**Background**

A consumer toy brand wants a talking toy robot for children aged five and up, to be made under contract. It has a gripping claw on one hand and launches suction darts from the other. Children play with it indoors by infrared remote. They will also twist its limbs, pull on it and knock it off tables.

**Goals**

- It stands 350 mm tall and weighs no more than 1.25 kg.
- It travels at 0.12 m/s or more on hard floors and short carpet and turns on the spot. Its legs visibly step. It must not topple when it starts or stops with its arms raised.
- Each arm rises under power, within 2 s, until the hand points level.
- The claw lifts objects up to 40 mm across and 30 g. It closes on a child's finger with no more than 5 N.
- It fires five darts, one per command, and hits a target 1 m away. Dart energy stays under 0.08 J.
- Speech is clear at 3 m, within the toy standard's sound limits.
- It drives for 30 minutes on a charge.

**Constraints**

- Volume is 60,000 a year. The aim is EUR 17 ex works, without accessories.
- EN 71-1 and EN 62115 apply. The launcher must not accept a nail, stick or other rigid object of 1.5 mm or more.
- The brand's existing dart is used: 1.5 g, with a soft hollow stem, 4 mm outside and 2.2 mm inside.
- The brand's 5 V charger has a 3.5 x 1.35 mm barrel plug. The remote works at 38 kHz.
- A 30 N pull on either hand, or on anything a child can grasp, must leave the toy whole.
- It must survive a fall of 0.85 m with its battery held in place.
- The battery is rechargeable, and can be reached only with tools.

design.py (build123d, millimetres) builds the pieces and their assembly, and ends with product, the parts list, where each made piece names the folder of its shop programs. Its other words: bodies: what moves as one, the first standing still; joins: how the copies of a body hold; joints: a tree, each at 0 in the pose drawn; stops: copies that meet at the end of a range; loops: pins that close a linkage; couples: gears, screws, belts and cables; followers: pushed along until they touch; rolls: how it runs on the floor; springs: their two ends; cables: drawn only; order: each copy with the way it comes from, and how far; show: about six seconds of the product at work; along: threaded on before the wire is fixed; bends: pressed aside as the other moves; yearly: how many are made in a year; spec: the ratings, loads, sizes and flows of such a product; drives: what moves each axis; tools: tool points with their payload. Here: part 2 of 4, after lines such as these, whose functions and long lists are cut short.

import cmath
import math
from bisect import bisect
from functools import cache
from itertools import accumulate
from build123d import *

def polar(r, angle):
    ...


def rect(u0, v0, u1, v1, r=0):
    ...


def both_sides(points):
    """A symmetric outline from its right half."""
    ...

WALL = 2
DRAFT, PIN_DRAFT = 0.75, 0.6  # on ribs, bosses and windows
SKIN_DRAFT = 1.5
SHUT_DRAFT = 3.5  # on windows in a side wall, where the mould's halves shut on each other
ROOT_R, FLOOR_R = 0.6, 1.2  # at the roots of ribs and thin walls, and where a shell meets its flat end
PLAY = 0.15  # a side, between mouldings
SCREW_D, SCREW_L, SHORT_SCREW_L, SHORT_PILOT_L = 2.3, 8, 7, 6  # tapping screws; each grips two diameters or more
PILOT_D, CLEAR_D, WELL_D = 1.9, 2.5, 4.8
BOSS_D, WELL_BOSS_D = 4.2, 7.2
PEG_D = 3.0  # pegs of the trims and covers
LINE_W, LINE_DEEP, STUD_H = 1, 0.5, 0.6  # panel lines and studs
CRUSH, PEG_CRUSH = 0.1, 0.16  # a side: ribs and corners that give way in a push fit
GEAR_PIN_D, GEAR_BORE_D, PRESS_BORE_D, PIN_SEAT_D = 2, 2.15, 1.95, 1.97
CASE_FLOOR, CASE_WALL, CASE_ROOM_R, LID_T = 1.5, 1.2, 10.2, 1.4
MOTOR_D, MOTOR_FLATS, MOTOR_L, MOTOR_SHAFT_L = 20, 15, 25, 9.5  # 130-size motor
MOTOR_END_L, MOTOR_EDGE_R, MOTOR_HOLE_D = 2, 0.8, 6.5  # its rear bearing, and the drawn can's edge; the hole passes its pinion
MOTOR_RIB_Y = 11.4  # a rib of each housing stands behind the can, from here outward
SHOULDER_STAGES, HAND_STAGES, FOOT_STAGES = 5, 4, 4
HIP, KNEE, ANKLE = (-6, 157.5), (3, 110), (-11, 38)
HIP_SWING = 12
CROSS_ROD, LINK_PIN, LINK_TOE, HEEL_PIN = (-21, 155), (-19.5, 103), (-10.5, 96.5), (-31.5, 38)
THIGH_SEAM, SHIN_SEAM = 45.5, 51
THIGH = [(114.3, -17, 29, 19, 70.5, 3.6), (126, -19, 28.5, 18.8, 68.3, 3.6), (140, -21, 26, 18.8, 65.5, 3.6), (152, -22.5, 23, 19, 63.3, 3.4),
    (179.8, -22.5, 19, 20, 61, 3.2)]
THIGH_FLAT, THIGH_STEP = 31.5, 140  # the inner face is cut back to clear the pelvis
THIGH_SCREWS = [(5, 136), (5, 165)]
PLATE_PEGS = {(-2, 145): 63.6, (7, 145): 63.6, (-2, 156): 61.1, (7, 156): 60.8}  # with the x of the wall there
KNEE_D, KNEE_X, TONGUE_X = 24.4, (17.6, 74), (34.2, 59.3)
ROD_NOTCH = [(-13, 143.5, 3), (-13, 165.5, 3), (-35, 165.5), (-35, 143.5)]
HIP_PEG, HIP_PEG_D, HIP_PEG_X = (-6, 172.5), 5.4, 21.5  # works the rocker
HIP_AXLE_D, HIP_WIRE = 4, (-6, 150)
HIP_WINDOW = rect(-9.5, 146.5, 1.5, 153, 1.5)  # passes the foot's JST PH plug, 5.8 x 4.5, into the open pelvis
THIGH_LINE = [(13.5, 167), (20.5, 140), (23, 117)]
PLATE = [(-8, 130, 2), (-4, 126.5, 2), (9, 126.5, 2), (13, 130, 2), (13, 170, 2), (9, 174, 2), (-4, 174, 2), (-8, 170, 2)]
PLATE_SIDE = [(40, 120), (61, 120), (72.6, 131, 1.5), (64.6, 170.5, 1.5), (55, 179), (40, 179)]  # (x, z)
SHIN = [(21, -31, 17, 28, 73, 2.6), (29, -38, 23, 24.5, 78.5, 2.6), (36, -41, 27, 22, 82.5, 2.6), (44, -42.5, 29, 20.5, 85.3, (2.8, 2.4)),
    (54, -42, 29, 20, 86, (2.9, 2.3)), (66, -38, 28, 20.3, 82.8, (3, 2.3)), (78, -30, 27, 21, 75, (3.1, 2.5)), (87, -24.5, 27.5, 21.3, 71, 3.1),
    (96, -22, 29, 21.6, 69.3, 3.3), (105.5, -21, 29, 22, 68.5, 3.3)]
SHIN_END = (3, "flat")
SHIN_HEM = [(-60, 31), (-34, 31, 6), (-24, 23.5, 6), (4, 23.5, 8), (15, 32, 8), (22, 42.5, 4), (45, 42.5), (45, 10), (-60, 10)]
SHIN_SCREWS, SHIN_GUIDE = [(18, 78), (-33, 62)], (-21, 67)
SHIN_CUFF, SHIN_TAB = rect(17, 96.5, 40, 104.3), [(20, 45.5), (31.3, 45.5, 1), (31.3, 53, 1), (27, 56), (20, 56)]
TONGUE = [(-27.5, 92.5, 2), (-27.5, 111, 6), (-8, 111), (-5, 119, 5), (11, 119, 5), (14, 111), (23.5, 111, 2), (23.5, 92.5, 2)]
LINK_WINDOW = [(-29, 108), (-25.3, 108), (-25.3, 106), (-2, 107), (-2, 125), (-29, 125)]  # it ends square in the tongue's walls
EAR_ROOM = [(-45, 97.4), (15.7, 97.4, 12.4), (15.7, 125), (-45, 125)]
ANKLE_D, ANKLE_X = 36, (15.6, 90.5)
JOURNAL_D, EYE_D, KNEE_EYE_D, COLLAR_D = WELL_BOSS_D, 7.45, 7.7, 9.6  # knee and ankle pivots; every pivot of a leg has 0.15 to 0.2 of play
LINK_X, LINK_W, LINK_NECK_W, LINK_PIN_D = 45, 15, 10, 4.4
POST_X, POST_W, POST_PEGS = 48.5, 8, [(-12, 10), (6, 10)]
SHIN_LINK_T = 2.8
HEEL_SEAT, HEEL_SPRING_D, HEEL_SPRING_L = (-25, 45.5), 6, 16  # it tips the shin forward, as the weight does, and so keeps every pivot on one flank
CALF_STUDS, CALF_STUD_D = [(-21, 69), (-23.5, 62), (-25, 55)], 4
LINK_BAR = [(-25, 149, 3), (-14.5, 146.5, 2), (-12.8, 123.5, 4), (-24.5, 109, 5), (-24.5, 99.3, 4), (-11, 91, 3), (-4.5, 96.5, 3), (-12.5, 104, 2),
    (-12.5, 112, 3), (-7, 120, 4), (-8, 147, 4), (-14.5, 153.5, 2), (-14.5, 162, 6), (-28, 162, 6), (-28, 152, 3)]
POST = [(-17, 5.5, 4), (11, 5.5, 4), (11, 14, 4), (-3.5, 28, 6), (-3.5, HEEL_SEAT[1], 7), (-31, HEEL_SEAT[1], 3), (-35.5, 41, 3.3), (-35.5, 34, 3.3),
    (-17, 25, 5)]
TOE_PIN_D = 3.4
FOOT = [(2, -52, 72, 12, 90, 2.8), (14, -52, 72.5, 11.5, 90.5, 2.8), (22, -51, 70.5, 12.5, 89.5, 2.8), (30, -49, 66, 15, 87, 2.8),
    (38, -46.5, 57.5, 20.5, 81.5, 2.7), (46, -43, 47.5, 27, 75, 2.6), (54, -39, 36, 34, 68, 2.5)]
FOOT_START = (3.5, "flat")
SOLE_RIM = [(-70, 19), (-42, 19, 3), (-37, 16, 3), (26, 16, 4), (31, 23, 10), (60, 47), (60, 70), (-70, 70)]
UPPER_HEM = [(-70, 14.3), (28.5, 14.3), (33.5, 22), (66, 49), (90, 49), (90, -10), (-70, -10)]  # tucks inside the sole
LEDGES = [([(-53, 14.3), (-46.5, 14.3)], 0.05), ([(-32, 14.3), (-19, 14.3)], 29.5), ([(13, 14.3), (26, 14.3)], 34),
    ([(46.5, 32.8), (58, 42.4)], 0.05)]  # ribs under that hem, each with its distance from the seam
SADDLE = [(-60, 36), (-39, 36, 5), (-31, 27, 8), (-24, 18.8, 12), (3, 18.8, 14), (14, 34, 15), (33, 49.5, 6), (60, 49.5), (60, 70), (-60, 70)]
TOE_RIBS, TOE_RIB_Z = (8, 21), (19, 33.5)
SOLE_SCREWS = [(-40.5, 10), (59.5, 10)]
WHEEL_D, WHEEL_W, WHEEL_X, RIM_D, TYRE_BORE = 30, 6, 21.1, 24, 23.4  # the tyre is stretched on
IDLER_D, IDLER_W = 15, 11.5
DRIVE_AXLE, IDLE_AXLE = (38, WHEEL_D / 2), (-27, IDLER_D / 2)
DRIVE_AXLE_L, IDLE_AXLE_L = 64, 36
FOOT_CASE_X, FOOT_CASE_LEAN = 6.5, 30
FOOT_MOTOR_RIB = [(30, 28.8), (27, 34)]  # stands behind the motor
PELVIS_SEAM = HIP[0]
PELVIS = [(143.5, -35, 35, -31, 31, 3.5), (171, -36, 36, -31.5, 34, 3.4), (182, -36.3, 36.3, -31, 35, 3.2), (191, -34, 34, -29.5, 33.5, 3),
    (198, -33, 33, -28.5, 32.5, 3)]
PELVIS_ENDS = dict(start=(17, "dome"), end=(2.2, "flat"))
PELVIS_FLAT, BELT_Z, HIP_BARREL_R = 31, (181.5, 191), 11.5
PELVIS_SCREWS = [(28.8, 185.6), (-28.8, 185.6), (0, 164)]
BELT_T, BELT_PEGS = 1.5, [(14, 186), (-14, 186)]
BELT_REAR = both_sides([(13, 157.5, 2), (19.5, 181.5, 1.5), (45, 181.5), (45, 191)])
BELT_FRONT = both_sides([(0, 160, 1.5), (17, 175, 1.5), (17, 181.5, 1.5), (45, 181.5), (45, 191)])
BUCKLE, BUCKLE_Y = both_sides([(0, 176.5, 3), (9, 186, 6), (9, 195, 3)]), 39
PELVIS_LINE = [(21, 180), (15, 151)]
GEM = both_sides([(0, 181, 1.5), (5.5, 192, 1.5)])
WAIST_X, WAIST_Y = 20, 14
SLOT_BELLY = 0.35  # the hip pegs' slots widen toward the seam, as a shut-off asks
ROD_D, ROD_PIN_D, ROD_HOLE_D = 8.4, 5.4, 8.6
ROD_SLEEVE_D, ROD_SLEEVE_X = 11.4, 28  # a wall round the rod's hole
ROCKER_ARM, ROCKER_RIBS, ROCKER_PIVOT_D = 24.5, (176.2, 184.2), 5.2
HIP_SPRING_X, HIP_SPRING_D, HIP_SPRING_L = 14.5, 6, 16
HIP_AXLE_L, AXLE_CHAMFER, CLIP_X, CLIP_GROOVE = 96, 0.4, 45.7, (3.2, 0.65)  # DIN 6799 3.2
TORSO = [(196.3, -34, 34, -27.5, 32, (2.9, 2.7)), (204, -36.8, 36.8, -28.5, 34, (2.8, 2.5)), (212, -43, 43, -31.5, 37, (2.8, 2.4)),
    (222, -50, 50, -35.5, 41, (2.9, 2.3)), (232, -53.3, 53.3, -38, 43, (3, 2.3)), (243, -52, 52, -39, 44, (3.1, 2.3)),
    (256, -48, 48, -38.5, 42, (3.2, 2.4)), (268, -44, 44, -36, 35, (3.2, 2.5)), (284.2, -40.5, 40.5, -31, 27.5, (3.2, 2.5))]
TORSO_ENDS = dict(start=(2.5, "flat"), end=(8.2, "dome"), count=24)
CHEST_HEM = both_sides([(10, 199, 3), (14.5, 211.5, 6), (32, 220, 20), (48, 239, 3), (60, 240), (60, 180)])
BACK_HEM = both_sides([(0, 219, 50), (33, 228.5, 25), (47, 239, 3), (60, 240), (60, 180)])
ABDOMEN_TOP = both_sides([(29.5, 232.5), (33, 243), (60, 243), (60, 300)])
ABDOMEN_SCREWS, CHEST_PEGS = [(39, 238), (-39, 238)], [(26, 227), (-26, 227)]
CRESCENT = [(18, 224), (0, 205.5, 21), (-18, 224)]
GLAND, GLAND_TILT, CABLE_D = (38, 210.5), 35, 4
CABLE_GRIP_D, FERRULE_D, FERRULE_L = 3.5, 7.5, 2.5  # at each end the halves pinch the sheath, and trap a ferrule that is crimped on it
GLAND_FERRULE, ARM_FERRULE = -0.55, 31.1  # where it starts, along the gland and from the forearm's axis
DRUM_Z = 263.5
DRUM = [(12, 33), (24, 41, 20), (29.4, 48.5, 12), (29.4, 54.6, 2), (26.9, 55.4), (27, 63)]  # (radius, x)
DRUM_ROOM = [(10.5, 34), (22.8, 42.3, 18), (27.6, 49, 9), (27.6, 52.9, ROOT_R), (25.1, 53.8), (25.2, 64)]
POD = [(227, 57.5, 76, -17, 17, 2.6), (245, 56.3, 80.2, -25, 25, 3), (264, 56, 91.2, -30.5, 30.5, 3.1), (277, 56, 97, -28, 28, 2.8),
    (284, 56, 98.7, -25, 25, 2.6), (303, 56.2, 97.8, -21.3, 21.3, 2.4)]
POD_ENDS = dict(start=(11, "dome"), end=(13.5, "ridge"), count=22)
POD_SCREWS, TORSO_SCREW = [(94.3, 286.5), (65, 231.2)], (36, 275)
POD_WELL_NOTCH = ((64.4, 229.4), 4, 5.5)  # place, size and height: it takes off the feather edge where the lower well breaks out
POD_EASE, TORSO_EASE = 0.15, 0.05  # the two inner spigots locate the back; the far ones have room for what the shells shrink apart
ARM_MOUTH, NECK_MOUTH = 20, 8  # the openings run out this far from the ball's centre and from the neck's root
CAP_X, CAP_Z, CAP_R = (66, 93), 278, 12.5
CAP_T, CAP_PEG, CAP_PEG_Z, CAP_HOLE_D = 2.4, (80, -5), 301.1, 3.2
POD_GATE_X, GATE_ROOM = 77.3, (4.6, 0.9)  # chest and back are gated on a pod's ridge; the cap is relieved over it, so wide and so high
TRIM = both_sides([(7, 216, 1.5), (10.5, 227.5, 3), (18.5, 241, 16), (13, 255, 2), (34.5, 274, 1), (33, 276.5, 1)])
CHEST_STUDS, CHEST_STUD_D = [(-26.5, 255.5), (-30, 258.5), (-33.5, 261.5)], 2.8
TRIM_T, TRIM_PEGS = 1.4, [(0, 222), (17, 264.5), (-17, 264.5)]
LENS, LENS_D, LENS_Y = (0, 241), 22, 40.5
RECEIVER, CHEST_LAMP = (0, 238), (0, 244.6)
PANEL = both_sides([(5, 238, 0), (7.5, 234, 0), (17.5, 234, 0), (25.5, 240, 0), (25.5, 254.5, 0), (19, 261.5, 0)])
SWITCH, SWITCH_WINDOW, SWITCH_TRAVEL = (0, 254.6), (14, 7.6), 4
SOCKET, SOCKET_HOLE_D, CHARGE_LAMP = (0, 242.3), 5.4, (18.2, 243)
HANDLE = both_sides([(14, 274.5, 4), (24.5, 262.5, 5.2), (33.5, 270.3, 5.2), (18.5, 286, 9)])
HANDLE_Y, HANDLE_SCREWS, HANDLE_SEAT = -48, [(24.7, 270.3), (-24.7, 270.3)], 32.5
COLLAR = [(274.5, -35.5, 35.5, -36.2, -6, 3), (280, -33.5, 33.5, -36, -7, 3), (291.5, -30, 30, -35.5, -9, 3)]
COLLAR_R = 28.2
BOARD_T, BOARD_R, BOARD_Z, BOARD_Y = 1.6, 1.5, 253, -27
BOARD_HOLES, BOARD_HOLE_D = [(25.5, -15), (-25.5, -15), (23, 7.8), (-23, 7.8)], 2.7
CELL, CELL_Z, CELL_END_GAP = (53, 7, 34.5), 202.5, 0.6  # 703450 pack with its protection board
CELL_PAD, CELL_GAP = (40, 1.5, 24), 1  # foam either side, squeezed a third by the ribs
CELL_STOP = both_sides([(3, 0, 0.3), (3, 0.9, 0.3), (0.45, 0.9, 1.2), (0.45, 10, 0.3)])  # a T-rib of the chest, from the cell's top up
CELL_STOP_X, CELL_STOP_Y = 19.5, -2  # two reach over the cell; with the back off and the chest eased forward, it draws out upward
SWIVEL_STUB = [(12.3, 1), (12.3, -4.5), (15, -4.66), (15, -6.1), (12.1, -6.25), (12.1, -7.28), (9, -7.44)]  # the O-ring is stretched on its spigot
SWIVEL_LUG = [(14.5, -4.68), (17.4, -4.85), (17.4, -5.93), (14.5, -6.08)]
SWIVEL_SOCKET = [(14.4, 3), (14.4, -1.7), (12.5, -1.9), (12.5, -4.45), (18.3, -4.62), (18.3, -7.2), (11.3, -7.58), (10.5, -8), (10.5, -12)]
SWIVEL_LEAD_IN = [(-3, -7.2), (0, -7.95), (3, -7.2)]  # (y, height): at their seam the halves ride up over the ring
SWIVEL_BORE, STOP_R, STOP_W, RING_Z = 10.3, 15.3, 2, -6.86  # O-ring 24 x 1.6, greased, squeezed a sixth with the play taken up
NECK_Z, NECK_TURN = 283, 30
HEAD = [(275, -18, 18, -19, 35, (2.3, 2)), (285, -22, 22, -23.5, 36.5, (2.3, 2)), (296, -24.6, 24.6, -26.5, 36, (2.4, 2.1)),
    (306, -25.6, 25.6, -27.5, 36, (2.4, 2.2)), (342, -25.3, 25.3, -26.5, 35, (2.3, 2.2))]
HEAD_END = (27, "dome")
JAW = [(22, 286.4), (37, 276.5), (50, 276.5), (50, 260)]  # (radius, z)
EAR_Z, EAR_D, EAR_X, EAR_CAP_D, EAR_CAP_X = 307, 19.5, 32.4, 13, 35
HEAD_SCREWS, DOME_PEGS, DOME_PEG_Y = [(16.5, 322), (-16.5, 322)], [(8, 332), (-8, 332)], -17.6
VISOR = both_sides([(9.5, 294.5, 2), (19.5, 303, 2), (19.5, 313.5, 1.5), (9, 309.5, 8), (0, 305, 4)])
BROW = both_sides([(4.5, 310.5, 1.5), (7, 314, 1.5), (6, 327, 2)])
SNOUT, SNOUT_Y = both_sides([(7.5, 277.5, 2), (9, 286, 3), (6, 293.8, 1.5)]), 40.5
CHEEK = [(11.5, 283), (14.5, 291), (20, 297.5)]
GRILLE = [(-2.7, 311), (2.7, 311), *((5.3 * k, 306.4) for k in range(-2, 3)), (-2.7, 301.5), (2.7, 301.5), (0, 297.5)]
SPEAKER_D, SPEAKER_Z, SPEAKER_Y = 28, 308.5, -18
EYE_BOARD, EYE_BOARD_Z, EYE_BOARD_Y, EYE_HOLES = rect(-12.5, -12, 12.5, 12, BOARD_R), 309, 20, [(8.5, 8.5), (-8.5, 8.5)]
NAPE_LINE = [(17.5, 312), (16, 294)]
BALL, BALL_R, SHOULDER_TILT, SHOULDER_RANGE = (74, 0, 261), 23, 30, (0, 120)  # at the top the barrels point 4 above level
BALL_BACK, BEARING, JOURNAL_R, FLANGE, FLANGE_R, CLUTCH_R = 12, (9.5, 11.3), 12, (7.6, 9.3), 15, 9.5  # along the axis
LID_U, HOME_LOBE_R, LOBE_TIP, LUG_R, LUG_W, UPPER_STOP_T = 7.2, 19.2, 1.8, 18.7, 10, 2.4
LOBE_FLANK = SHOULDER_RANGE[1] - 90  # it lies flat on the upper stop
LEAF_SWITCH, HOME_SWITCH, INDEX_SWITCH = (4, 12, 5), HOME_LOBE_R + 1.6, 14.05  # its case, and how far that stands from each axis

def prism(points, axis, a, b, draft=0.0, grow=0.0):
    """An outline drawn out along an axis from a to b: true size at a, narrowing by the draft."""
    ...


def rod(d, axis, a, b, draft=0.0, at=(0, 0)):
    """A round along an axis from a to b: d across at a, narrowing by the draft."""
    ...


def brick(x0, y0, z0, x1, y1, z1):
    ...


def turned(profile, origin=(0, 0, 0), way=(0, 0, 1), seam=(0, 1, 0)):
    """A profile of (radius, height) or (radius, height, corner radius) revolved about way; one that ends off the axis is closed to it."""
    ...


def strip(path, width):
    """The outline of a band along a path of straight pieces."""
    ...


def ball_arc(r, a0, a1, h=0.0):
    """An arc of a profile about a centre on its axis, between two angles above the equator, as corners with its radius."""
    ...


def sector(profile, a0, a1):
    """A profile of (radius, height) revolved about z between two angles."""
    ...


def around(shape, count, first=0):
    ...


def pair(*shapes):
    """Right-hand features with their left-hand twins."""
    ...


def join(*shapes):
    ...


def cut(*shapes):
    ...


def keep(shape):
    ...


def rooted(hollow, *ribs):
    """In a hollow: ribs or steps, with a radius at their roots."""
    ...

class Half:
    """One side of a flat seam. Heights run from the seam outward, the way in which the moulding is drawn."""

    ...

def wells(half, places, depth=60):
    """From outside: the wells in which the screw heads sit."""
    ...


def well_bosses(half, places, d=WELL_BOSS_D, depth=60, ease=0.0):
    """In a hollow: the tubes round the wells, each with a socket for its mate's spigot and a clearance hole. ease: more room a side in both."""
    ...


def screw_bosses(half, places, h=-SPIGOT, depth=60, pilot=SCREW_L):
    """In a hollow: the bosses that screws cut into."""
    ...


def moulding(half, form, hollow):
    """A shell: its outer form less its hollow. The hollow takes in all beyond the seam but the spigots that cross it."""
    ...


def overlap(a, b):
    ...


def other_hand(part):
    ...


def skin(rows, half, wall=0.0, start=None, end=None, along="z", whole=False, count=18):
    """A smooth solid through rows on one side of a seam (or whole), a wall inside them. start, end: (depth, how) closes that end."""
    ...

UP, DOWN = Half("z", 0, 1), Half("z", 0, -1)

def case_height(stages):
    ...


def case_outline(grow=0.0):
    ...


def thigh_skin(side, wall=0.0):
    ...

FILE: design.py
def thigh_step(wall):
    """What is cut from the inner face above the step."""
    x, z = THIGH_FLAT + wall, THIGH_STEP - wall
    return prism([(x, 200), (x, z + 5), (10, z - 3.5), (10, 200)], "y", -50, 50)


def thigh_mouths(side):
    """A point in the thigh's open end, either side of the knee boss."""
    return [(THIGH_SEAM + side * 12, KNEE[0] + way * (KNEE_D / 2 + 3), THIGH[0][0]) for way in (1, -1)]


def knee_room(side):
    """Round the knee boss; the mould's cavity keeps this."""
    return Half("x", THIGH_SEAM, side).bore(KNEE, KNEE_D + 0.3, abs(TONGUE_X[side > 0] - THIGH_SEAM), 30, SHUT_DRAFT)


def thigh_parts(side):
    half = Half("x", THIGH_SEAM, side)
    ear, gap = abs(KNEE_X[side > 0] - THIGH_SEAM), abs(TONGUE_X[side > 0] - THIGH_SEAM) + 2 * PLAY
    r = KNEE_D / 2
    with BuildPart() as form:
        join(thigh_skin(side))
        join(half.round(KNEE, [(r + 0.25, -1), (r - 0.15, ear - 3), (r - 3, ear), (r - 5, ear), (r - 5.3, ear - 0.7)]))  # knee boss
        if side > 0:
            wells(half, [KNEE, *THIGH_SCREWS])
            cut(*(half.bore(p, PEG_D, 12.5, 30) for p in PLATE_PEGS))
            cut(half.pocket(strip(THIGH_LINE, LINE_W), 6).cut(thigh_skin(side, LINE_DEEP)))
        else:
            cut(thigh_step(0))
            cut(half.pocket(ROD_NOTCH), half.pocket(HIP_WINDOW, 5, 30))  # room for the cross rod, and the leads' window
            join(half.pin(HIP_PEG, HIP_PEG_D + 0.1, 12, THIGH_SEAM - HIP_PEG_X, PIN_DRAFT))
            cut(half.bore(KNEE, WELL_D, SCREW_L + 1))
    with BuildPart() as hollow:
        join(thigh_skin(side, WALL))
        if side < 0:
            rooted(hollow, thigh_step(WALL))
        join(half.round(KNEE, [(r - WALL + 0.25, -2), (r - WALL - 0.15, ear - 4), (r - WALL - 1.8, ear - 2.3)]))
        join(half.window(rect(KNEE[0] - r - 1, KNEE[1] - r - 1, KNEE[0] + r + 1, THIGH[0][0] + 1), gap))  # room for the shin's tongue
        join(half.window(rect(-30, 105, -10, 123.8), abs(LINK_X + side * (LINK_W / 2 + 0.4) - THIGH_SEAM)))  # the rear link's window
        join(half.beyond())
        if side > 0:
            join(half.window(ROD_NOTCH, LINK_X + LINK_NECK_W / 2 + 0.3 - THIGH_SEAM))
            well_bosses(half, [KNEE, *THIGH_SCREWS])
        else:
            cut(half.bore(HIP, JOURNAL_D, 0))  # hip bearing
            join(half.pin(HIP, HIP_AXLE_D + 0.45, -1, 16, PIN_DRAFT))
            cut(half.bore(KNEE, JOURNAL_D, 0))  # knee journal
            screw_bosses(half, [KNEE], depth=1)
            screw_bosses(half, THIGH_SCREWS)
    return half, form.part, hollow.part


@cache
def make_right_thigh_outer():
    return moulding(*thigh_parts(1))


@cache
def make_right_thigh_inner():
    return moulding(*thigh_parts(-1))


def thigh_plate_parts():
    half = Half("x", 56, 1)
    with BuildPart() as form:
        join(half.pad(PLATE, -1, 20, 3, 0.5))
        keep(prism(PLATE_SIDE, "y", -20, 30))
    with BuildPart() as hollow:
        join(half.pad(PLATE, -2, 20, 3, -1.2))
        keep(prism(PLATE_SIDE, "y", -20, 30, grow=-WALL))
        join(thigh_skin(1, -0.1))
        join(half.beyond())
        cut(*(half.push_peg(p, PEG_D + 0.1, x - half.at) for p, x in PLATE_PEGS.items()))
    return half, form.part, hollow.part


@cache
def make_right_thigh_plate():
    return moulding(*thigh_plate_parts())


def shin_parts(side):
    half = Half("x", SHIN_SEAM, side)
    hull_of = lambda wall: skin(SHIN, half, wall, end=SHIN_END, count=22)
    reach = lambda x: side * (x - SHIN_SEAM)
    tongue, boss, r = reach(TONGUE_X[side > 0]), reach(ANKLE_X[side > 0]), ANKLE_D / 2
    link, post = reach(LINK_X + side * (LINK_W / 2 + 0.25)), reach(POST_X + side * (POST_W / 2 + 0.2))
    with BuildPart() as form:
        join(hull_of(0))
        join(overlap(hull_of(-1.3), half.pad(SHIN_CUFF)))
        join(half.pad(SHIN_TAB, -1, 11))
        cut(half.pocket(EAR_ROOM), half.pocket(SHIN_HEM))
        join(half.pad(TONGUE, -1, tongue))
        join(half.round(ANKLE, [(r + 0.4, -1), (r - 0.2, boss - 5), (r - 6.5, boss), (r - 9, boss), (r - 9.4, boss - 0.7)]))  # ankle boss
        if side > 0:
            cut(half.bore(ANKLE, WELL_D + 1, SCREW_L + 1))
            join(overlap(hull_of(-STUD_H), Compound([half.pin(p, CALF_STUD_D, 15, 40) for p in CALF_STUDS])))
        else:
            wells(half, [ANKLE, *SHIN_SCREWS])
    with BuildPart() as tongue_room:
        join(half.pad([(y, z, *(max(v, WALL + 1) for v in corner)) for y, z, *corner in TONGUE], -2, tongue - WALL, grow=-WALL))
        fillet(tongue_room.faces().sort_by(Axis((0, 0, 0), half.way))[-1].edges(), ROOT_R)
    with BuildPart() as hollow:
        join(hull_of(WALL))
        rooted(hollow, half.pocket(EAR_ROOM, -3, grow=WALL))
        join(tongue_room.part, half.pad(rect(-19.5, 88, 21, 100), -2, tongue - WALL - 0.3))
        join(half.round(ANKLE, [(r - WALL + 0.4, -2), (r - WALL - 0.2, boss - 6), (r - 7.5, boss - 2.4)]))
        join(half.window(rect(-31.7, 15, 9.7, 32.7), 20))  # mouth for the ankle post
        join(half.window(LINK_WINDOW, link + 0.2), half.pad(rect(6.5, 114.5, 16, 122), -3, 2))  # windows for the rear link and the leads
        join(half.pin(KNEE, KNEE_EYE_D, tongue + 1, -3, -DRAFT))
        join(half.beyond())
        cut(half.bore(ANKLE, JOURNAL_D, 0, post + 1), half.bore(ANKLE, COLLAR_D, post))  # ankle journal and its shoulder
        if side > 0:
            screw_bosses(half, [ANKLE], depth=1)
            screw_bosses(half, SHIN_SCREWS)
            cut(half.bore(LINK_PIN, LINK_PIN_D + 2.4, link, tongue), half.bore(SHIN_GUIDE, 3.4, post + SHIN_LINK_T + 0.4))
            join(half.pin(LINK_PIN, LINK_PIN_D + 0.15, 0, tongue - WALL + 0.3))
        else:
            well_bosses(half, [ANKLE], depth=1)
            y, z, w = HEEL_SEAT[0], HEEL_SEAT[1] + HEEL_SPRING_L, HEEL_SPRING_D / 2 + 0.25
            channel = [(-w - 2, -2.5), (-w, -2.5), (-w, 0), (w, 0), (w, -2.5), (w + 1.2, -2.5), (w + 1.2, 1.4), (0.6, 1.4), (0.6, 8), (-0.6, 8),
                (-0.6, 1.4), (-w - 2, 1.4)]
            cut(half.pocket([(y + u, z + v) for u, v in channel], -1.2, 60, PIN_DRAFT))  # the heel spring's seat
            cut(half.pocket(rect(y - 0.6, z - 2.5, y + 0.6, z + 0.7), SHIN_SEAM - POST_X + w, 60, PIN_DRAFT))
            y, z = SHIN_SCREWS[1]
            cut(half.pocket(rect(y - 12, z - 2.6, y - 2, z + 2.6), 0.05))
            well_bosses(half, SHIN_SCREWS)
            cut(half.bore(LINK_PIN, LINK_PIN_D + 2.4, link, tongue), half.bore(LINK_PIN, LINK_PIN_D - 0.1, -5.5, tongue, PIN_DRAFT))  # the rear link's pin
    return half, form.part, hollow.part


@cache
def make_right_shin_outer():
    return moulding(*shin_parts(1))


@cache
def make_right_shin_inner():
    return moulding(*shin_parts(-1))


def ribbed_half(shape, width, eyes):
    """Half of a bar with a web, a rim and eyes (place, bore), on the +x side of its middle."""
    half = Half("x", 0, 1)
    with BuildPart() as pockets:
        join(half.pocket(shape, 1, 20, 1, -1.6))
        cut(*(half.pin(p, d + 3.4, 0, 25, 1) for p, d in eyes))
    with BuildPart() as bar:
        join(half.pad(shape, 0, width / 2, 1))
        cut(*(s for s in pockets.solids() if s.volume > 150))
        cut(*(half.bore(p, d, 0, 20, PIN_DRAFT) for p, d in eyes))
    return bar.part


@cache
def make_rear_link():
    with BuildPart() as link:
        join(ribbed_half(LINK_BAR, LINK_W, [(CROSS_ROD, ROD_PIN_D + 0.15), (LINK_PIN, LINK_PIN_D + 0.3), (LINK_TOE, TOE_PIN_D)]))
        cut(prism([(LINK_NECK_W / 2, 170), (LINK_NECK_W / 2, 131), (LINK_W / 2 + 1, 124), (20, 124), (20, 170)], "y", -40, 10))
        mirror(about=Plane.YZ)
    return link.part


@cache
def make_ankle_post():
    with BuildPart() as post:
        join(ribbed_half(POST, POST_W, [(ANKLE, EYE_D), (HEEL_PIN, TOE_PIN_D + 0.07), *((p, BOSS_D + 0.3) for p in POST_PEGS)]))
        ribs = [(y + u, z + v) for y, z in POST_PEGS for k in range(4) for u, v in [polar(BOSS_D / 2 + 0.6 - CRUSH, 90 * k + 45)]]
        join(*(rod(1.1, "x", 0, POST_W / 2 - 1, PIN_DRAFT, p) for p in ribs))  # crush ribs that grip the sole's pegs
        mirror(about=Plane.YZ)
        y, z = HEEL_SEAT
        join(rod(4, "z", z - 0.5, z + 2.5, 0, (0, y)))  # the heel spring's peg
    return post.part


SHIN_LINK_L = math.dist(LINK_TOE, HEEL_PIN)


@cache
def make_shin_link():
    ends = [(SHIN_LINK_L / 2, 0), (-SHIN_LINK_L / 2, 0)]
    with BuildPart() as link:
        with BuildSketch():
            SlotCenterToCenter(SHIN_LINK_L, 6.4)
        extrude(amount=SHIN_LINK_T, taper=2)
        join(*(DOWN.round(p, [(TOE_PIN_D / 2, 0), (TOE_PIN_D / 2 - 0.06, 5.5), (TOE_PIN_D / 2 - 0.5, 6)]) for p in ends))
    return link.part


# ---------------------------------------------------------------- feet


@cache
def foot_skin(side, wall=0.0):
    return skin(FOOT, Half("x", SHIN_SEAM, side), wall, start=FOOT_START, count=22)


def toe_rib_room(side):
    """Round the toe's ribs; the mould has a slide here."""
    return Half("x", SHIN_SEAM, side).pad(rect(52, TOE_RIB_Z[0] - 1.5, 110, TOE_RIB_Z[1] + 1), -1, TOE_RIBS[-1] + 3, 0)


def sole_parts(side):
    half = Half("x", SHIN_SEAM, side)
    wheels, idlers = WHEEL_X + WHEEL_W + 0.4, IDLER_W + 0.4
    shoulders = [side * (POST_X + side * (POST_W / 2 + PLAY) - SHIN_SEAM)] * 2
    with BuildPart() as form:
        join(foot_skin(side))
        for h in TOE_RIBS:
            join(overlap(foot_skin(side, -0.9),
                prism(rect(half.level(h) - 1.5, TOE_RIB_Z[0], half.level(h) + 1.5, TOE_RIB_Z[1] - h / 8, 1.4), "y", 40, 80)))
        cut(half.pocket(SOLE_RIM))
        if side < 0:
            wells(half, SOLE_SCREWS)
    with BuildPart() as hollow:
        join(foot_skin(side, WALL))
        join(half.window(rect(DRIVE_AXLE[0] - 16, 1, DRIVE_AXLE[0] + 12, 7), wheels),
            half.window(rect(IDLE_AXLE[0] - 7.3, 1, IDLE_AXLE[0] + 7.3, 7), idlers))  # wheel windows
        join(half.beyond())
        cut(half.bore(DRIVE_AXLE, 4.6, wheels - 0.2), half.bore(IDLE_AXLE, 4.4, idlers - 0.2, 60, PIN_DRAFT),
            half.pocket(rect(IDLE_AXLE[0] - 0.7, 1, IDLE_AXLE[0] + 0.7, 7), idlers + 0.5, 60, PIN_DRAFT))  # axle bearings
        under_hem = half.pocket(UPPER_HEM, draft=PIN_DRAFT, grow=-0.35)
        cut(*(overlap(under_hem, half.pocket(strip(line, 3.2), h, 50, PIN_DRAFT)) for line, h in LEDGES))  # the upper stands on these
        join(half.pin(DRIVE_AXLE, GEAR_BORE_D + 0.1, wheels - 1, DRIVE_AXLE_L / 2 + 0.4),
            half.pin(IDLE_AXLE, GEAR_BORE_D + 0.05, idlers - 1, IDLE_AXLE_L / 2 + 0.2))
        if side > 0:
            screw_bosses(half, SOLE_SCREWS)
            shoulders[1] = FOOT_CASE_X + case_height(FOOT_STAGES) + PLAY
            for (y, z), h in zip(POST_PEGS, shoulders):
                cut(half.bore((y, z), BOSS_D - 0.05, -10, 60, PIN_DRAFT), half.pocket(rect(y - 0.6, 3, y + 0.6, z + 3.6), h, 60, PIN_DRAFT))  # pegs that carry the ankle post
        else:
            well_bosses(half, SOLE_SCREWS)
            cut(*(half.bore(p, WELL_BOSS_D, shoulders[0]) for p in POST_PEGS))
            join(*(half.pin(p, BOSS_D + 0.25, shoulders[0] - 1, 33, PIN_DRAFT) for p in POST_PEGS))
    return half, form.part, hollow.part


@cache
def make_right_sole_outer():
    return moulding(*sole_parts(1))


@cache
def make_right_sole_inner():
    return moulding(*sole_parts(-1))


def foot_upper_parts():
    half = Half("x", SHIN_SEAM, 1)
    with BuildPart() as form:
        join(foot_skin(1, WALL + 0.1))
        cut(half.pocket(UPPER_HEM, draft=PIN_DRAFT, grow=-0.3), half.pocket(SADDLE))
    with BuildPart() as hollow:
        join(foot_skin(1, WALL + 1.6))
        cut(half.pocket(strip(FOOT_MOTOR_RIB, 1), MOTOR_L + MOTOR_END_L - FOOT_CASE_X + PLAY, 60, PIN_DRAFT))
        join(half.beyond())
    return half, form.part, hollow.part


@cache
def make_foot_upper_right():
    return moulding(*foot_upper_parts())


@cache
def make_wheel():
    r = RIM_D / 2
    with BuildPart() as wheel:
        join(turned([(r + 1, 0), (r + 1, 1), (r + 0.03, 1), (r - 0.03, WHEEL_W), (r - 1.5, WHEEL_W), (r - 1.6, 1.6), (2.6, 1.6), (2.5, WHEEL_W)]))
        join(*around(prism(rect(2, -0.6, r - 1, 0.6), "z", 1, WHEEL_W - 1, DRAFT), 5))
        Hole(PRESS_BORE_D / 2)
    return wheel.part


@cache
def make_tyre():
    r = WHEEL_D / 2
    with BuildPart() as tyre:
        with BuildSketch(Plane.XZ):
            Polygon((TYRE_BORE / 2, 1), (r - 0.1, 1), (r, 1.3), (r - 0.05, WHEEL_W - 0.8), (r - 0.8, WHEEL_W),
                (TYRE_BORE / 2 - 0.06, WHEEL_W), align=None)
        revolve(axis=Axis.Z)
    return tyre.part


@cache
def make_idle_wheel():
    r = IDLER_D / 2
    with BuildPart() as wheel:
        join(turned([(r, 0), (r - 0.06, 5.5), (r - 0.6, 6), (r - 1.6, 6), (r - 1.7, 1.6), (2.4, 1.6), (2.25, IDLER_W)]))
        cut(rod(GEAR_BORE_D, "z", 0, IDLER_W, -PIN_DRAFT))
    return wheel.part


@cache
def make_drive_axle():
    with BuildPart() as axle:
        Cylinder(GEAR_PIN_D / 2, DRIVE_AXLE_L)
        chamfer(axle.edges().filter_by(GeomType.CIRCLE), 0.3)
    return axle.part


@cache
def make_left_thigh_outer():
    return other_hand(make_right_thigh_outer())


@cache
def make_left_thigh_inner():
    return other_hand(make_right_thigh_inner())


@cache
def make_left_thigh_plate():
    return other_hand(make_right_thigh_plate())


@cache
def make_left_shin_outer():
    return other_hand(make_right_shin_outer())


@cache
def make_left_shin_inner():
    return other_hand(make_right_shin_inner())


@cache
def make_left_sole_outer():
    return other_hand(make_right_sole_outer())


@cache
def make_left_sole_inner():
    return other_hand(make_right_sole_inner())


@cache
def make_foot_upper_left():
    return other_hand(make_foot_upper_right())


# ---------------------------------------------------------------- pelvis. Side 1 is the front half, -1 the rear one.


@cache
def pelvis_skin(side, wall=0.0):
    return skin(PELVIS, Half("y", PELVIS_SEAM, side), wall, count=24, **PELVIS_ENDS)


def hip_barrel(wall):
    r, x = HIP_BARREL_R - wall, PELVIS_FLAT - wall - 0.15
    return turned([(0, -x), (r, 0.3 - x, 1.5), (r, x - 0.3, 1.5), (0, x)], (0, *HIP), (1, 0, 0), (0, 0.6, -0.8))


def cross_rod_hole(side):
    """The hole for the cross rod in a side wall; a slide forms it."""
    return rod(ROD_HOLE_D - 0.05, "x", side * 13, side * (PELVIS_FLAT + 1), -PIN_DRAFT, CROSS_ROD)

def pelvis_parts(side):
    half, top = Half("y", PELVIS_SEAM, side), PELVIS[-1][0]
    flats = lambda wall, h: pair(half.pocket(rect(PELVIS_FLAT - wall, 130, 60, BELT_Z[0] - 0.2 + wall), h))
    with BuildPart() as form:
        join(pelvis_skin(side))
        cut(*flats(0, -1))
        join(hip_barrel(0))
        cut(*(half.bore(p, PEG_D, 20) for p in BELT_PEGS))
        if side > 0:
            join(half.pad(BUCKLE, 20, BUCKLE_Y - PELVIS_SEAM + 2.5, 2, 0.7))
            cut(half.pocket(GEM, BUCKLE_Y - PELVIS_SEAM + 2, grow=0.1))
            cut(*pair(half.pocket(strip(PELVIS_LINE, LINE_W), 15).cut(pelvis_skin(side, LINE_DEEP))))
        else:
            r, (y, z) = ROD_SLEEVE_D / 2, CROSS_ROD
            sleeve = [(PELVIS_SEAM + 1, z - r - 0.3), (PELVIS_SEAM + 1, z + r + 0.3), (y - r, z + r, r - 0.2), (y - r, z - r, r - 0.2)]
            join(overlap(prism(sleeve, "x", -40, 40), half.pad(rect(-ROD_SLEEVE_X, 140, ROD_SLEEVE_X, 170), -0.4, 30)))
            wells(half, PELVIS_SCREWS)
    with BuildPart() as hollow:
        join(pelvis_skin(side, WALL))
        fillet(hollow.faces().sort_by(Axis.Z)[-1].edges().sort_by(SortBy.LENGTH)[-1], FLOOR_R)
        cut(*flats(WALL, -3))
        join(hip_barrel(WALL))
        if side > 0:
            join(half.pad(BUCKLE, 18, BUCKLE_Y - PELVIS_SEAM + 0.2, 2, -1))
        join(half.beyond())
        cut(*(half.pocket(rect(-5, z, 5, z + 1.4), 0.05, 60, PIN_DRAFT) for z in ROCKER_RIBS))  # the rocker's bearings
        cut(half.pocket(rect(-0.6, ROCKER_RIBS[0] + 0.7, 0.6, ROCKER_RIBS[1] + 0.7), 3.6, 60, PIN_DRAFT))  # a web against their buckling
        join(turned([(ROCKER_PIVOT_D / 2 + PLAY, 175), (ROCKER_PIVOT_D / 2 + PLAY, 187)], (0, PELVIS_SEAM, 0), seam=(0, -side, 0)))
        join(half.window(rect(-WAIST_X - PLAY, top - 3, WAIST_X + PLAY, top + 2), WAIST_Y - side * PELVIS_SEAM + PLAY))  # mouth for the waist
        join(rod(HIP_AXLE_D + 0.1, "x", -40, 40, 0, HIP), rod(4, "x", -40, 40, 0, HIP_WIRE))
        swing = (HIP_PEG[1] - HIP[1]) * math.sin(math.radians(HIP_SWING))
        slot = rect(HIP[0] - swing - HIP_PEG_D / 2, HIP_PEG[1] - HIP_PEG_D / 2 - 0.7, HIP[0] + swing + HIP_PEG_D / 2,
            HIP_PEG[1] + HIP_PEG_D / 2 + 0.4, HIP_PEG_D / 2 - 0.1)
        slot = [slot[0], (HIP[0], slot[0][1] - SLOT_BELLY), *slot[1:3], (HIP[0], slot[2][1] + SLOT_BELLY), slot[3]]
        join(prism(slot, "x", 27, 40), prism(slot, "x", -27, -40))  # the slots' ends stop the thighs
        if side > 0:
            screw_bosses(half, PELVIS_SCREWS)
            for x in (HIP_SPRING_X, -HIP_SPRING_X):
                seat = HIP_SPRING_L + 2
                cut(half.bore((x, HIP_PEG[1]), HIP_SPRING_D + 2.6, seat - 4))  # spring's cup
                join(half.round((x, HIP_PEG[1]), [(HIP_SPRING_D / 2 + 0.25, seat - 5), (HIP_SPRING_D / 2 + 0.15, seat), (2.2, seat), (2, 35)]))
        else:
            well_bosses(half, PELVIS_SCREWS)
    return half, form.part, hollow.part


@cache
def make_pelvis_front():
    return moulding(*pelvis_parts(1))


@cache
def make_pelvis_rear():
    with BuildPart() as shell:
        join(moulding(*pelvis_parts(-1)))
        cut(cross_rod_hole(1), cross_rod_hole(-1))
    return shell.part


def belt_parts(side):
    half = Half("y", PELVIS_SEAM, side)
    with BuildPart() as form:
        join(pelvis_skin(side, -BELT_T - 0.1))
        keep(half.pad(BELT_FRONT if side > 0 else BELT_REAR, -2))
        if side > 0:
            cut(half.pocket(BUCKLE, 15, 60, grow=0.2))
        else:
            cut(*(half.bore(p, WELL_D + 0.3, 10) for p in PELVIS_SCREWS))
    with BuildPart() as hollow:
        join(pelvis_skin(side, -0.1))
        join(half.beyond())
        cut(*(half.bore(p, PEG_D - 0.1 + 0.4 * (side > 0), 21 + 15 * (side > 0), 60, PIN_DRAFT) for p in BELT_PEGS))
    return half, form.part, hollow.part


@cache
def make_belt_front():
    return moulding(*belt_parts(1))


@cache
def make_belt_rear():
    return moulding(*belt_parts(-1))


@cache
def make_buckle_gem():
    with BuildPart() as gem:
        join(Half("y", 0, 1).pad(GEM, 0, 1.8, 12))
    return gem.part


@cache
def make_cross_rod():
    shoulder, end = LINK_X - LINK_NECK_W / 2 - 0.2, LINK_X + LINK_NECK_W / 2 - 0.2
    r, pin = ROD_D / 2, ROD_PIN_D / 2
    with BuildPart() as bar:
        join(turned([(0, -end), (pin, 0.05 - end, 0.5), (pin, -shoulder - 0.05), (r, -shoulder), (r, shoulder), (pin, shoulder + 0.05),
            (pin, end - 0.05, 0.5), (0, end)], way=(1, 0, 0), seam=(0, 0, 1)))
        cut(*(Half("y", 0, side).pocket(rect(2 - shoulder, -1.9, shoulder - 2, 1.9), 0.9, 6, 3) for side in (1, -1)))
    return bar.part


@cache
def make_rocker():
    # It keeps the legs in opposite phase
    jaw = HIP_PEG_D / 2 + 1.6
    prong = [(3, 2.9), (10.5, 2), (18.2, 2), (18.4, jaw + 1.45, 1), (ROCKER_ARM, jaw + 1.45), (ROCKER_ARM, jaw - 0.9), (20.8, jaw - 0.9, 1)]
    with BuildPart() as rocker:
        for half in (UP, DOWN):
            join(half.pad(both_sides([(x, -y, *r) for x, y, *r in prong] + prong[::-1]), 0, 3))
            join(*(half.pin((x, y), 3, 0, 3) for x in (ROCKER_ARM, -ROCKER_ARM) for y in (jaw, -jaw)))
        join(rod(ROCKER_PIVOT_D + 0.1, "z", 3, 13.8, PIN_DRAFT), rod(3, "z", -3, -4.7))  # pivot
        join(*(rod(4, "y", 1, 4.5, 0, (x, 0)) for x in (HIP_SPRING_X, -HIP_SPRING_X)))  # springs' pegs
        cut(rod(2.3, "z", 13.8, 0.8, PIN_DRAFT), *(s for half in (UP, DOWN) for s in pair(half.pocket(rect(3.4, -0.8, 9.5, 0.8), 0.8, 4))))  # cored out
    return rocker.part


@cache
def make_hip_axle():
    with BuildPart() as axle:
        Cylinder(HIP_AXLE_D / 2, HIP_AXLE_L)
        chamfer(axle.edges().filter_by(GeomType.CIRCLE), AXLE_CHAMFER)
        for side in (1, -1):
            cut(rod(8, "z", side * CLIP_X, side * (CLIP_X + CLIP_GROOVE[1])).cut(rod(CLIP_GROOVE[0], "z", -50, 50)))
    return axle.part


# ---------------------------------------------------------------- torso

TILT = math.radians(SHOULDER_TILT)
OUT, ABOVE = Vector(math.cos(TILT), 0, -math.sin(TILT)), Vector(math.sin(TILT), 0, math.cos(TILT))  # along and across the right shoulder's axis
SHOULDER_CASE = Plane(Vector(BALL) + OUT * (LID_U - LID_T - case_height(SHOULDER_STAGES)), x_dir=-ABOVE, z_dir=OUT)
NECK = Location((0, 0, NECK_Z), (180, 0, 0))


def on_shoulder(points):
    """Corners (along, across) the right shoulder's axis as (x, z)."""
    return [((q := Vector(BALL) + OUT * p[0] + ABOVE * p[1]).X, q.Z, *p[2:]) for p in points]


@cache
def torso_skin(side, wall=0.0, whole=False):
    return skin(TORSO, Half("y", 0, side), wall, whole=whole, **TORSO_ENDS)


@cache
def pod_skin(side, wall=0.0, whole=False):
    return skin(POD, Half("y", 0, side), wall, whole=whole, **POD_ENDS)


def swivel_stub(free):
    """The flanged end that turns in a socket; its lug leaves the socket's stop, at 270 degrees, the given range."""
    stop = math.degrees(math.asin(STOP_W / 2 / STOP_R))
    with BuildPart() as stub:
        join(turned(SWIVEL_STUB, seam=(0.6, 0.8, 0)))
        join(sector(SWIVEL_LUG, free[1] + stop - 90, free[0] - stop + 270))
    return stub.part


def swivel_socket(side=-1):
    """The groove round a stub's flange, with its stop on one side of the seam."""
    with BuildPart() as socket:
        join(turned(SWIVEL_SOCKET, seam=(0.6, 0.8, 0)), prism(SWIVEL_LEAD_IN, "x", -15, 15))
        cut(brick(-STOP_W / 2, side * 25, -8, STOP_W / 2, side * STOP_R, -4))
    return socket.part


def switch_post(half, case):
    """A cored post whose end holds one end of a leaf switch."""
    end = LEAF_SWITCH[1] / 2
    return half.pocket(case, end - 0.9, 40, PIN_DRAFT, 1.05).cut(half.pad(case, 0, end + 0.02, grow=0.12), half.pad(case, 1, 20, PIN_DRAFT, -0.6))


def shoulder_stops(half):
    """Two ribs behind the arm's flange: its lug meets one with the arm down, and the flank of its lobe meets the other with the arm up."""
    flank, r = polar(1, LOBE_FLANK), FLANGE_R + 2 * PLAY
    top = LOBE_TIP * flank[0] + HOME_LOBE_R * flank[1]
    rib = lambda near, far, h: half.pocket(on_shoulder(rect(LID_U + 0.3, -far, BEARING[0] + 0.5, -near)), h, 40, PIN_DRAFT)
    return rib(r, LUG_R, LUG_W / 2 + 0.02), rib(top + 0.06, top + UPPER_STOP_T, math.sqrt(r**2 - top**2))


def panel_border(half, shape):
    return half.pad(shape, 20, 45, grow=0.3).cut(half.pocket(shape, 19, 46, grow=-1.6))


def torso_mouths(side):
    """A point in each opening that one shell shares with the other: the neck's and the two arms'."""
    x, _, z = Vector(BALL) + OUT * ARM_MOUTH - ABOVE * HOME_LOBE_R
    return [(0, side, NECK_Z + NECK_MOUTH), (x, side, z), (-x, side, z)]


def torso_parts(side):
    half, seam = Half("y", 0, side), (0, -side, 0)
    drum = lambda profile: turned(profile, (0, 0, DRUM_Z), (1, 0, 0), seam)
    screws = [q for p in (*POD_SCREWS, TORSO_SCREW) for q in (p, (-p[0], p[1]))]
    case_back = LID_U - LID_T - case_height(SHOULDER_STAGES)
    board_bosses = [(x, BOARD_Z + z) for x, z in BOARD_HOLES]
    with BuildPart() as shoulder:
        join(pod_skin(side), drum(DRUM))
    with BuildPart() as cradle:
        join(*(half.pocket(on_shoulder(rect(u, -17, u + 1.2, 7)), 7, 40, PIN_DRAFT) for u in (case_back + 1.5, LID_U - 5)))
        join(half.pocket(on_shoulder(rect(case_back - 2, 2, BEARING[0] + 0.5, 3.2)), 9.5, 40, PIN_DRAFT))
        cut(SHOULDER_CASE.location * prism(case_outline(0.25), "z", -0.1, case_height(SHOULDER_STAGES) + LID_T + 0.1))
    with BuildPart() as shoulder_room:
        join(pod_skin(side, WALL))
        cut(half.pocket(on_shoulder(rect(BEARING[0], -24, 40, 22)), -3))
        join(drum(DRUM_ROOM))
        rooted(shoulder_room, cradle.part)  # ribs that hold the gearbox
        cut(switch_post(half, on_shoulder(rect(FLANGE[1] - LEAF_SWITCH[2], HOME_SWITCH, FLANGE[1], HOME_SWITCH + LEAF_SWITCH[0]))))
    bearing = [(HOME_LOBE_R + 0.5, LID_U + 0.15), (HOME_LOBE_R + 0.5, BEARING[0] - 0.1), (JOURNAL_R + PLAY, BEARING[0] + 0.05),
        (JOURNAL_R + PLAY, BEARING[1] - 0.05), (20.2, BEARING[1] + 0.15), (18.9, 14.5), (18.9, ARM_MOUTH)]
    with BuildPart() as form:
        join(torso_skin(side))
        cut(half.pocket(CHEST_HEM if side > 0 else BACK_HEM))
        join(*pair(shoulder.part))
        join(NECK * swivel_stub((-NECK_TURN, NECK_TURN)))
        if side > 0:
            join(overlap(torso_skin(side, -STUD_H), Compound([half.pin(p, CHEST_STUD_D, 20, 45) for p in CHEST_STUDS])))
            cut(half.bore(LENS, LENS_D + 0.1, LENS_Y, draft=2))
            cut(half.bore((LENS[0] + 1 - LENS_D / 2, LENS[1]), 3.6, LENS_Y - 0.2, draft=2))  # under the trim: a pocket for the lens's gate
            cut(half.bore(RECEIVER, 4, 30), half.bore(CHEST_LAMP, 2.8, 30), *(half.bore(p, PEG_D, 25) for p in TRIM_PEGS))
        else:
            join(overlap(torso_skin(side, -1), panel_border(half, PANEL)))
            wells(half, screws)
            cut(*pair(half.bore(*POD_WELL_NOTCH)))
            (x, z), (w, h) = SWITCH, SWITCH_WINDOW
            cut(half.pocket(rect(x - w / 2, z - h / 2, x + w / 2, z + h / 2, 1), 35), half.bore(SOCKET, SOCKET_HOLE_D, 34),
                half.bore(CHARGE_LAMP, 3.2, 34))
            cut(*(half.bore(p, BOSS_D + 0.2, HANDLE_SEAT - 2) for p in HANDLE_SCREWS))
    with BuildPart() as hollow:
        join(torso_skin(side, WALL))
        if side > 0:
            rooted(hollow, half.bore(LENS, LENS_D + 3.6, LENS_Y - WALL, draft=2))  # the lens's seat
        join(*pair(shoulder_room.part))
        join(half.beyond())
        join(*pair(turned(bearing, BALL, OUT, seam)))  # the arms' bearings
        join(turned([(SWIVEL_BORE, NECK_Z - 5), (SWIVEL_BORE, NECK_Z + NECK_MOUTH)], seam=seam))  # way for the head's leads
        motor_end = case_back - MOTOR_L - PLAY
        motor_rib = half.pocket(on_shoulder(rect(motor_end - 5.4, -8.4, motor_end, -7.2)), MOTOR_RIB_Y, 40, PIN_DRAFT)
        cut(pair(motor_rib)[side > 0])  # the right motor lies in the back, the left one in the chest
        if side > 0:
            screw_bosses(half, screws)
            cut(*(half.bore(p, PEG_D, 31, 60, PIN_DRAFT) for p in CHEST_PEGS))
            stop = [(CELL_STOP_X + x, CELL_Z + CELL[2] + CELL_END_GAP + z, r) for x, z, r in CELL_STOP]
            rooted(hollow, *pair(half.pocket(stop, CELL_STOP_Y, 60, PIN_DRAFT)))  # ribs that keep the cell down
        else:
            well_bosses(half, screws[:4], ease=POD_EASE)
            well_bosses(half, screws[4:], ease=TORSO_EASE)
            cut(*pair(*shoulder_stops(half)))
            screw_bosses(half, board_bosses, -BOARD_Y, pilot=SHORT_PILOT_L)
            cut(*(half.bore(p, WELL_BOSS_D, HANDLE_SEAT - 4.5) for p in HANDLE_SCREWS))
            join(*(half.pin(p, CLEAR_D, HANDLE_SEAT - 5, HANDLE_SEAT) for p in HANDLE_SCREWS))
            cut(*(half.bore(p, BOSS_D + 0.6, 25, 60, PIN_DRAFT) for p in ABDOMEN_SCREWS))
    return half, form.part, hollow.part


@cache
def make_chest():
    return moulding(*torso_parts(1))


def cap_hole(side):
    """The hole for a shoulder cap's peg; a slide forms it."""
    return rod(CAP_HOLE_D, "z", CAP_PEG_Z - 3, CAP_PEG_Z + 3, 0, (side * CAP_PEG[0], CAP_PEG[1]))


@cache
def make_back():
    with BuildPart() as shell:
        join(moulding(*torso_parts(-1)))
        cut(cap_hole(1), cap_hole(-1))
    return shell.part


def gland_way():
    x, z = polar(1, -GLAND_TILT)
    return Vector(x, 0, z)


def abdomen_parts(side):
    half, seam, top = Half("y", 0, side), (0, -side, 0), PELVIS[-1][0]
    gland = lambda profile: pair(turned(profile, (GLAND[0], 0, GLAND[1]), gland_way(), seam))
    waist = both_sides([(WAIST_X + 3.5, top - 4.6), (WAIST_X + 3.5, top - 2.35), (WAIST_X, top - 2.35), (WAIST_X, top + 1.5)])
    cell = rect(0.3 - CELL[0] / 2 - CELL_END_GAP, CELL_Z, CELL[0] / 2 + CELL_END_GAP - 0.3, CELL_Z + CELL[2])
    (c, s), start, end = polar(1, -GLAND_TILT), GLAND_FERRULE - 0.07, GLAND_FERRULE + FERRULE_L + 0.07
    backing = [(GLAND[0] + h * c - w * s, GLAND[1] + h * s + w * c) for h, w, _ in rect(start - 1.6, -6, start + 1, 6)]
    with BuildPart() as form:
        join(torso_skin(side, WALL + 0.1))
        cut(half.pocket(ABDOMEN_TOP))
        join(half.pad(waist, -1, WAIST_Y))
        root = form.edges(Select.NEW)
        cut(half.beyond(-0.4))
        fillet(form.edges().filter_by(lambda edge: side * (edge @ 0.5).Y > 0 and Compound(root).distance_to(edge @ 0.5) < 0.01), ROOT_R)
        join(*gland([(6.3, -0.3), (6, 4.3, 1.5), (0, 4.6)]))
        if side > 0:
            cut(*(half.bore(p, PEG_D + 0.1, 29) for p in CHEST_PEGS), half.bore(TRIM_PEGS[0], PEG_D + 1, 29), half.bore(LENS, LENS_D + 5, 29))
        else:
            cut(half.pocket(CRESCENT, 20).cut(torso_skin(side, WALL + 0.9)))
            wells(half, ABDOMEN_SCREWS)
    with BuildPart() as hollow:
        join(torso_skin(side, 2 * WALL + 0.1))
        fillet(hollow.faces().sort_by(Axis.Z)[0].edges().sort_by(SortBy.LENGTH)[-1], FLOOR_R)
        join(half.window(rect(WALL + 0.2 - WAIST_X, top - 6, WAIST_X - WALL - 0.2, top + 3.5), WAIST_Y - WALL))
        cut(*pair(half.pocket(backing, 0.05, 60, PIN_DRAFT)))
        join(*gland([(CABLE_D / 2 + PLAY, -6), (CABLE_D / 2 + PLAY, start - 0.08), (FERRULE_D / 2 + 0.1, start), (FERRULE_D / 2 + 0.1, end),
            (CABLE_GRIP_D / 2, end + 0.1), (CABLE_GRIP_D / 2, 7)]))  # the glands hold the cables' ferrules
        join(half.beyond())
        rooted(hollow, *(half.pocket(rect(x - 0.6, CELL_Z - 4, x + 0.6, 231), 0.6, 60, PIN_DRAFT) for x in (16, -16)))  # ribs that hold the cell
        cut(*pair(half.pocket(rect(CELL[0] / 2 - 3, 223, CELL[0] / 2 + 2.5, 224.2), 0.6, 60, PIN_DRAFT)))
        join(half.pad(cell, -2, CELL[1] / 2 + CELL_GAP, grow=0.3))
        if side > 0:
            screw_bosses(half, ABDOMEN_SCREWS)
        else:
            well_bosses(half, ABDOMEN_SCREWS)
    return half, form.part, hollow.part


@cache
def make_abdomen_front():
    return moulding(*abdomen_parts(1))


@cache
def make_abdomen_rear():
    return moulding(*abdomen_parts(-1))


def chest_trim_parts():
    half = Half("y", 10, 1)
    with BuildPart() as form:
        join(torso_skin(1, -TRIM_T - 0.1))
        keep(half.pad(TRIM, -2, grow=0.3))
        cut(half.bore(LENS, LENS_D + 0.3, 28, draft=2))
    with BuildPart() as hollow:
        join(torso_skin(1, -0.1))
        join(half.beyond())
        cut(*(half.bore(p, PEG_D + 0.1, h, 60, PIN_DRAFT) for p, h in zip(TRIM_PEGS, (27.5, 22, 22))))
    return half, form.part, hollow.part


@cache
def make_chest_trim():
    return moulding(*chest_trim_parts())


def lens(r, dome, rim):
    """A domed lens with a raised rim, hollow behind."""
    with BuildPart() as glass:
        join(turned([(r, 0), (r - 0.15, rim), (r - 1.4, rim), (r - 2, rim - 1.2), *ball_arc(dome, 30, 90, rim - 1.2 - dome / 2)]))
        cut(turned([(r - 1.4, -1), (r - 1.5, rim - 2.6), *ball_arc(dome - 1.5, 20, 90, rim - 1.2 - dome / 2)]))
    return glass.part


@cache
def make_chest_lens():
    return lens(LENS_D / 2, 8, 4.5)


def shoulder_cap_parts():
    half, (x0, x1) = Half("z", CAP_Z - 1, 1), CAP_X
    with BuildPart() as form:
        join(pod_skin(1, -CAP_T, True))
        keep(half.pad(rect(x0 - 0.3, -40, x1 + 0.3, 40), -2, draft=1.5))
    with BuildPart() as hollow:
        join(half.pad(rect(x0 - 5, -45, x1 + 5, 45), -3, CAP_R - 1, 0))
        cut(prism(rect(x0 - 0.4, CAP_Z, x1 + 0.4, 320, CAP_R + 0.5), "y", -50, 50))
        join(pod_skin(1, -0.3, True))
        join(half.pin((POD_GATE_X, 0), GATE_ROOM[0], POD[-1][0] - 1 - half.at, POD[-1][0] + GATE_ROOM[1] - half.at, 5))
        join(half.beyond())
        cut(half.push_peg(CAP_PEG, CAP_HOLE_D, CAP_PEG_Z - half.at))
    return half, form.part, hollow.part


@cache
def make_right_shoulder_cap():
    return moulding(*shoulder_cap_parts())


@cache
def make_left_shoulder_cap():
    return other_hand(make_right_shoulder_cap())


def collar_parts():
    half = Half("z", COLLAR[0][0] + 0.5, 1)
    hump = lambda wall: skin(COLLAR, Half("y", -22, 1), wall, end=(5, "flat"), whole=True, count=12)
    with BuildPart() as form:
        join(hump(0))
        cut(half.bore((0, 0), 2 * COLLAR_R, -2, 30, 1), half.pocket(rect(-50, -15.5, 50, 20), -2, 30, 4))
    with BuildPart() as hollow:
        join(hump(WALL))
        cut(half.bore((0, 0), 2 * (COLLAR_R + WALL), -3, 30, 1), half.pocket(rect(-50, -15.5 - WALL, 50, 20), -3, 30, 4))
        join(torso_skin(-1, -0.1))
        join(half.beyond())
    return half, form.part, hollow.part


@cache
def make_collar():
    return moulding(*collar_parts())


def handle_parts():
    half = Half("y", -28, -1)
    depth = half.at - HANDLE_Y
    with BuildPart() as form:
        join(half.pad(HANDLE, -1, depth, 1))
        fillet(form.faces().sort_by(Axis.Y)[0].edges(), 4.5)
    with BuildPart() as hollow:
        join(half.pad(HANDLE, -2, depth - WALL, 1, -WALL))
        fillet(hollow.faces().sort_by(Axis.Y)[0].edges(), 4.5 - WALL)
        join(torso_skin(-1, -0.1))
        join(half.window(rect(-45, 274.1, 45, 295), 8.5), half.window(rect(-16.8, 265.2, 16.8, 296), 11))
        join(half.beyond())
        screw_bosses(half, HANDLE_SCREWS, HANDLE_SEAT - 2 + half.at, 30, 6.5)
    return half, form.part, hollow.part


@cache
def make_handle():
    return moulding(*handle_parts())


@cache
def make_switch_slider():
    (w, h), half = SWITCH_WINDOW, Half("y", 0, -1)
    knob = w - SWITCH_TRAVEL - 0.2
    with BuildPart() as slider:
        join(half.pad(rect(-10, -h / 2 - 0.8, 10, h / 2 + 0.8, 1), 0, 1.2, 2))
        join(half.pad(rect(-knob / 2, 0.25 - h / 2, knob / 2, h / 2 - 0.25, 0.8), 1.2, 4.4))
        join(*(half.pad(rect(x - 0.5, -2.8, x + 0.5, 2.8), 4.4, 4.9, 10) for x in (-3, -1, 1, 3)))
        cut(half.pad(rect(-1, -1, 1, 1), 0, 2.8))
    return slider.part


# ---------------------------------------------------------------- head


@cache
def head_skin(side, wall=0.0):
    return skin(HEAD, Half("y", 0, side), wall, end=HEAD_END)


def head_parts(side):
    half, seam = Half("y", 0, side), (0, -side, 0)
    ear = lambda profile: pair(turned(profile, (0, 0, EAR_Z), (1, 0, 0), seam))
    r, cap = EAR_D / 2, EAR_CAP_D / 2
    eye_bosses = [(x, EYE_BOARD_Z + z) for x, z in EYE_HOLES]
    with BuildPart() as form:
        join(head_skin(side))
        join(*ear([(r - 1.2, 20), (r - 1.2, 26.2), (r, 26.8), (r, EAR_X - 0.2, 1.2), (0, EAR_X + 0.1)]))
        if side > 0:
            join(*(overlap(head_skin(side, -0.8), patch) for patch in (half.pad(BROW, 15, grow=0.2), *pair(half.pad(strip(CHEEK, 2.2), 10)))))
            join(half.pad(SNOUT, 24, SNOUT_Y, 3, 0.8))
            cut(*(half.pocket(rect(-w, z - 0.9, w, z + 0.9, 0.6), SNOUT_Y - 0.8) for w, z in ((4, 286), (3.2, 282.3))))  # mouth slots
            cut(half.pocket(VISOR, 10))
        else:
            cut(*pair(half.pocket(strip(NAPE_LINE, LINE_W), 10).cut(head_skin(side, LINE_DEEP))))
            wells(half, HEAD_SCREWS)
            cut(*(half.bore(p, 1.8, 21) for p in GRILLE), *(half.bore(p, PEG_D, 8) for p in DOME_PEGS))
    with BuildPart() as hollow:
        join(head_skin(side, WALL))
        if side > 0:
            join(half.pad(SNOUT, 23, SNOUT_Y - WALL - 0.2, 3, -1))
        cut(half.pocket(rect(-40, NECK_Z + 1.9, 40, NECK_Z + 4.5), -3, 60, PIN_DRAFT),
            half.pocket(rect(-40, NECK_Z + 7.15, 40, NECK_Z + 8.9), -3, 60, PIN_DRAFT))  # ribs that hold the neck
        if side > 0:
            cut(half.pocket(rect(-STOP_W / 2 - 0.02, NECK_Z + 4, STOP_W / 2 + 0.02, NECK_Z + 8), STOP_R + 0.05, 45, PIN_DRAFT))  # the neck's stop
        join(NECK * swivel_socket())
        join(*ear([(r - 2.8, 19), (r - 2.8, 28), (r - WALL, 28.4), (r - WALL, EAR_X - 1.7), (cap + 0.1, EAR_X - 1.6), (cap + 0.1, 40)]))
        join(overlap(turned(JAW, seam=seam), half.pad(rect(-60, 250, 60, NECK_Z + 1.95), -3, 60, PIN_DRAFT)))
        join(half.beyond())
        if side > 0:
            screw_bosses(half, HEAD_SCREWS)
            screw_bosses(half, eye_bosses, EYE_BOARD_Y, pilot=SHORT_PILOT_L)
        else:
            well_bosses(half, HEAD_SCREWS)
            cut(half.bore((0, SPEAKER_Z), SPEAKER_D + 2.8,
                -SPEAKER_Y - 2.5, draft=SKIN_DRAFT).cut(half.round((0, SPEAKER_Z),
                [(SPEAKER_D / 2 + 0.3, 10), (SPEAKER_D / 2 + 0.05, -SPEAKER_Y), (SPEAKER_D / 2 - 1, -SPEAKER_Y), (SPEAKER_D / 2 - 1.6, 40)])))  # speaker's seat
    return half, form.part, hollow.part


@cache
def make_face():
    return moulding(*head_parts(1))


@cache
def make_head_rear():
    return moulding(*head_parts(-1))
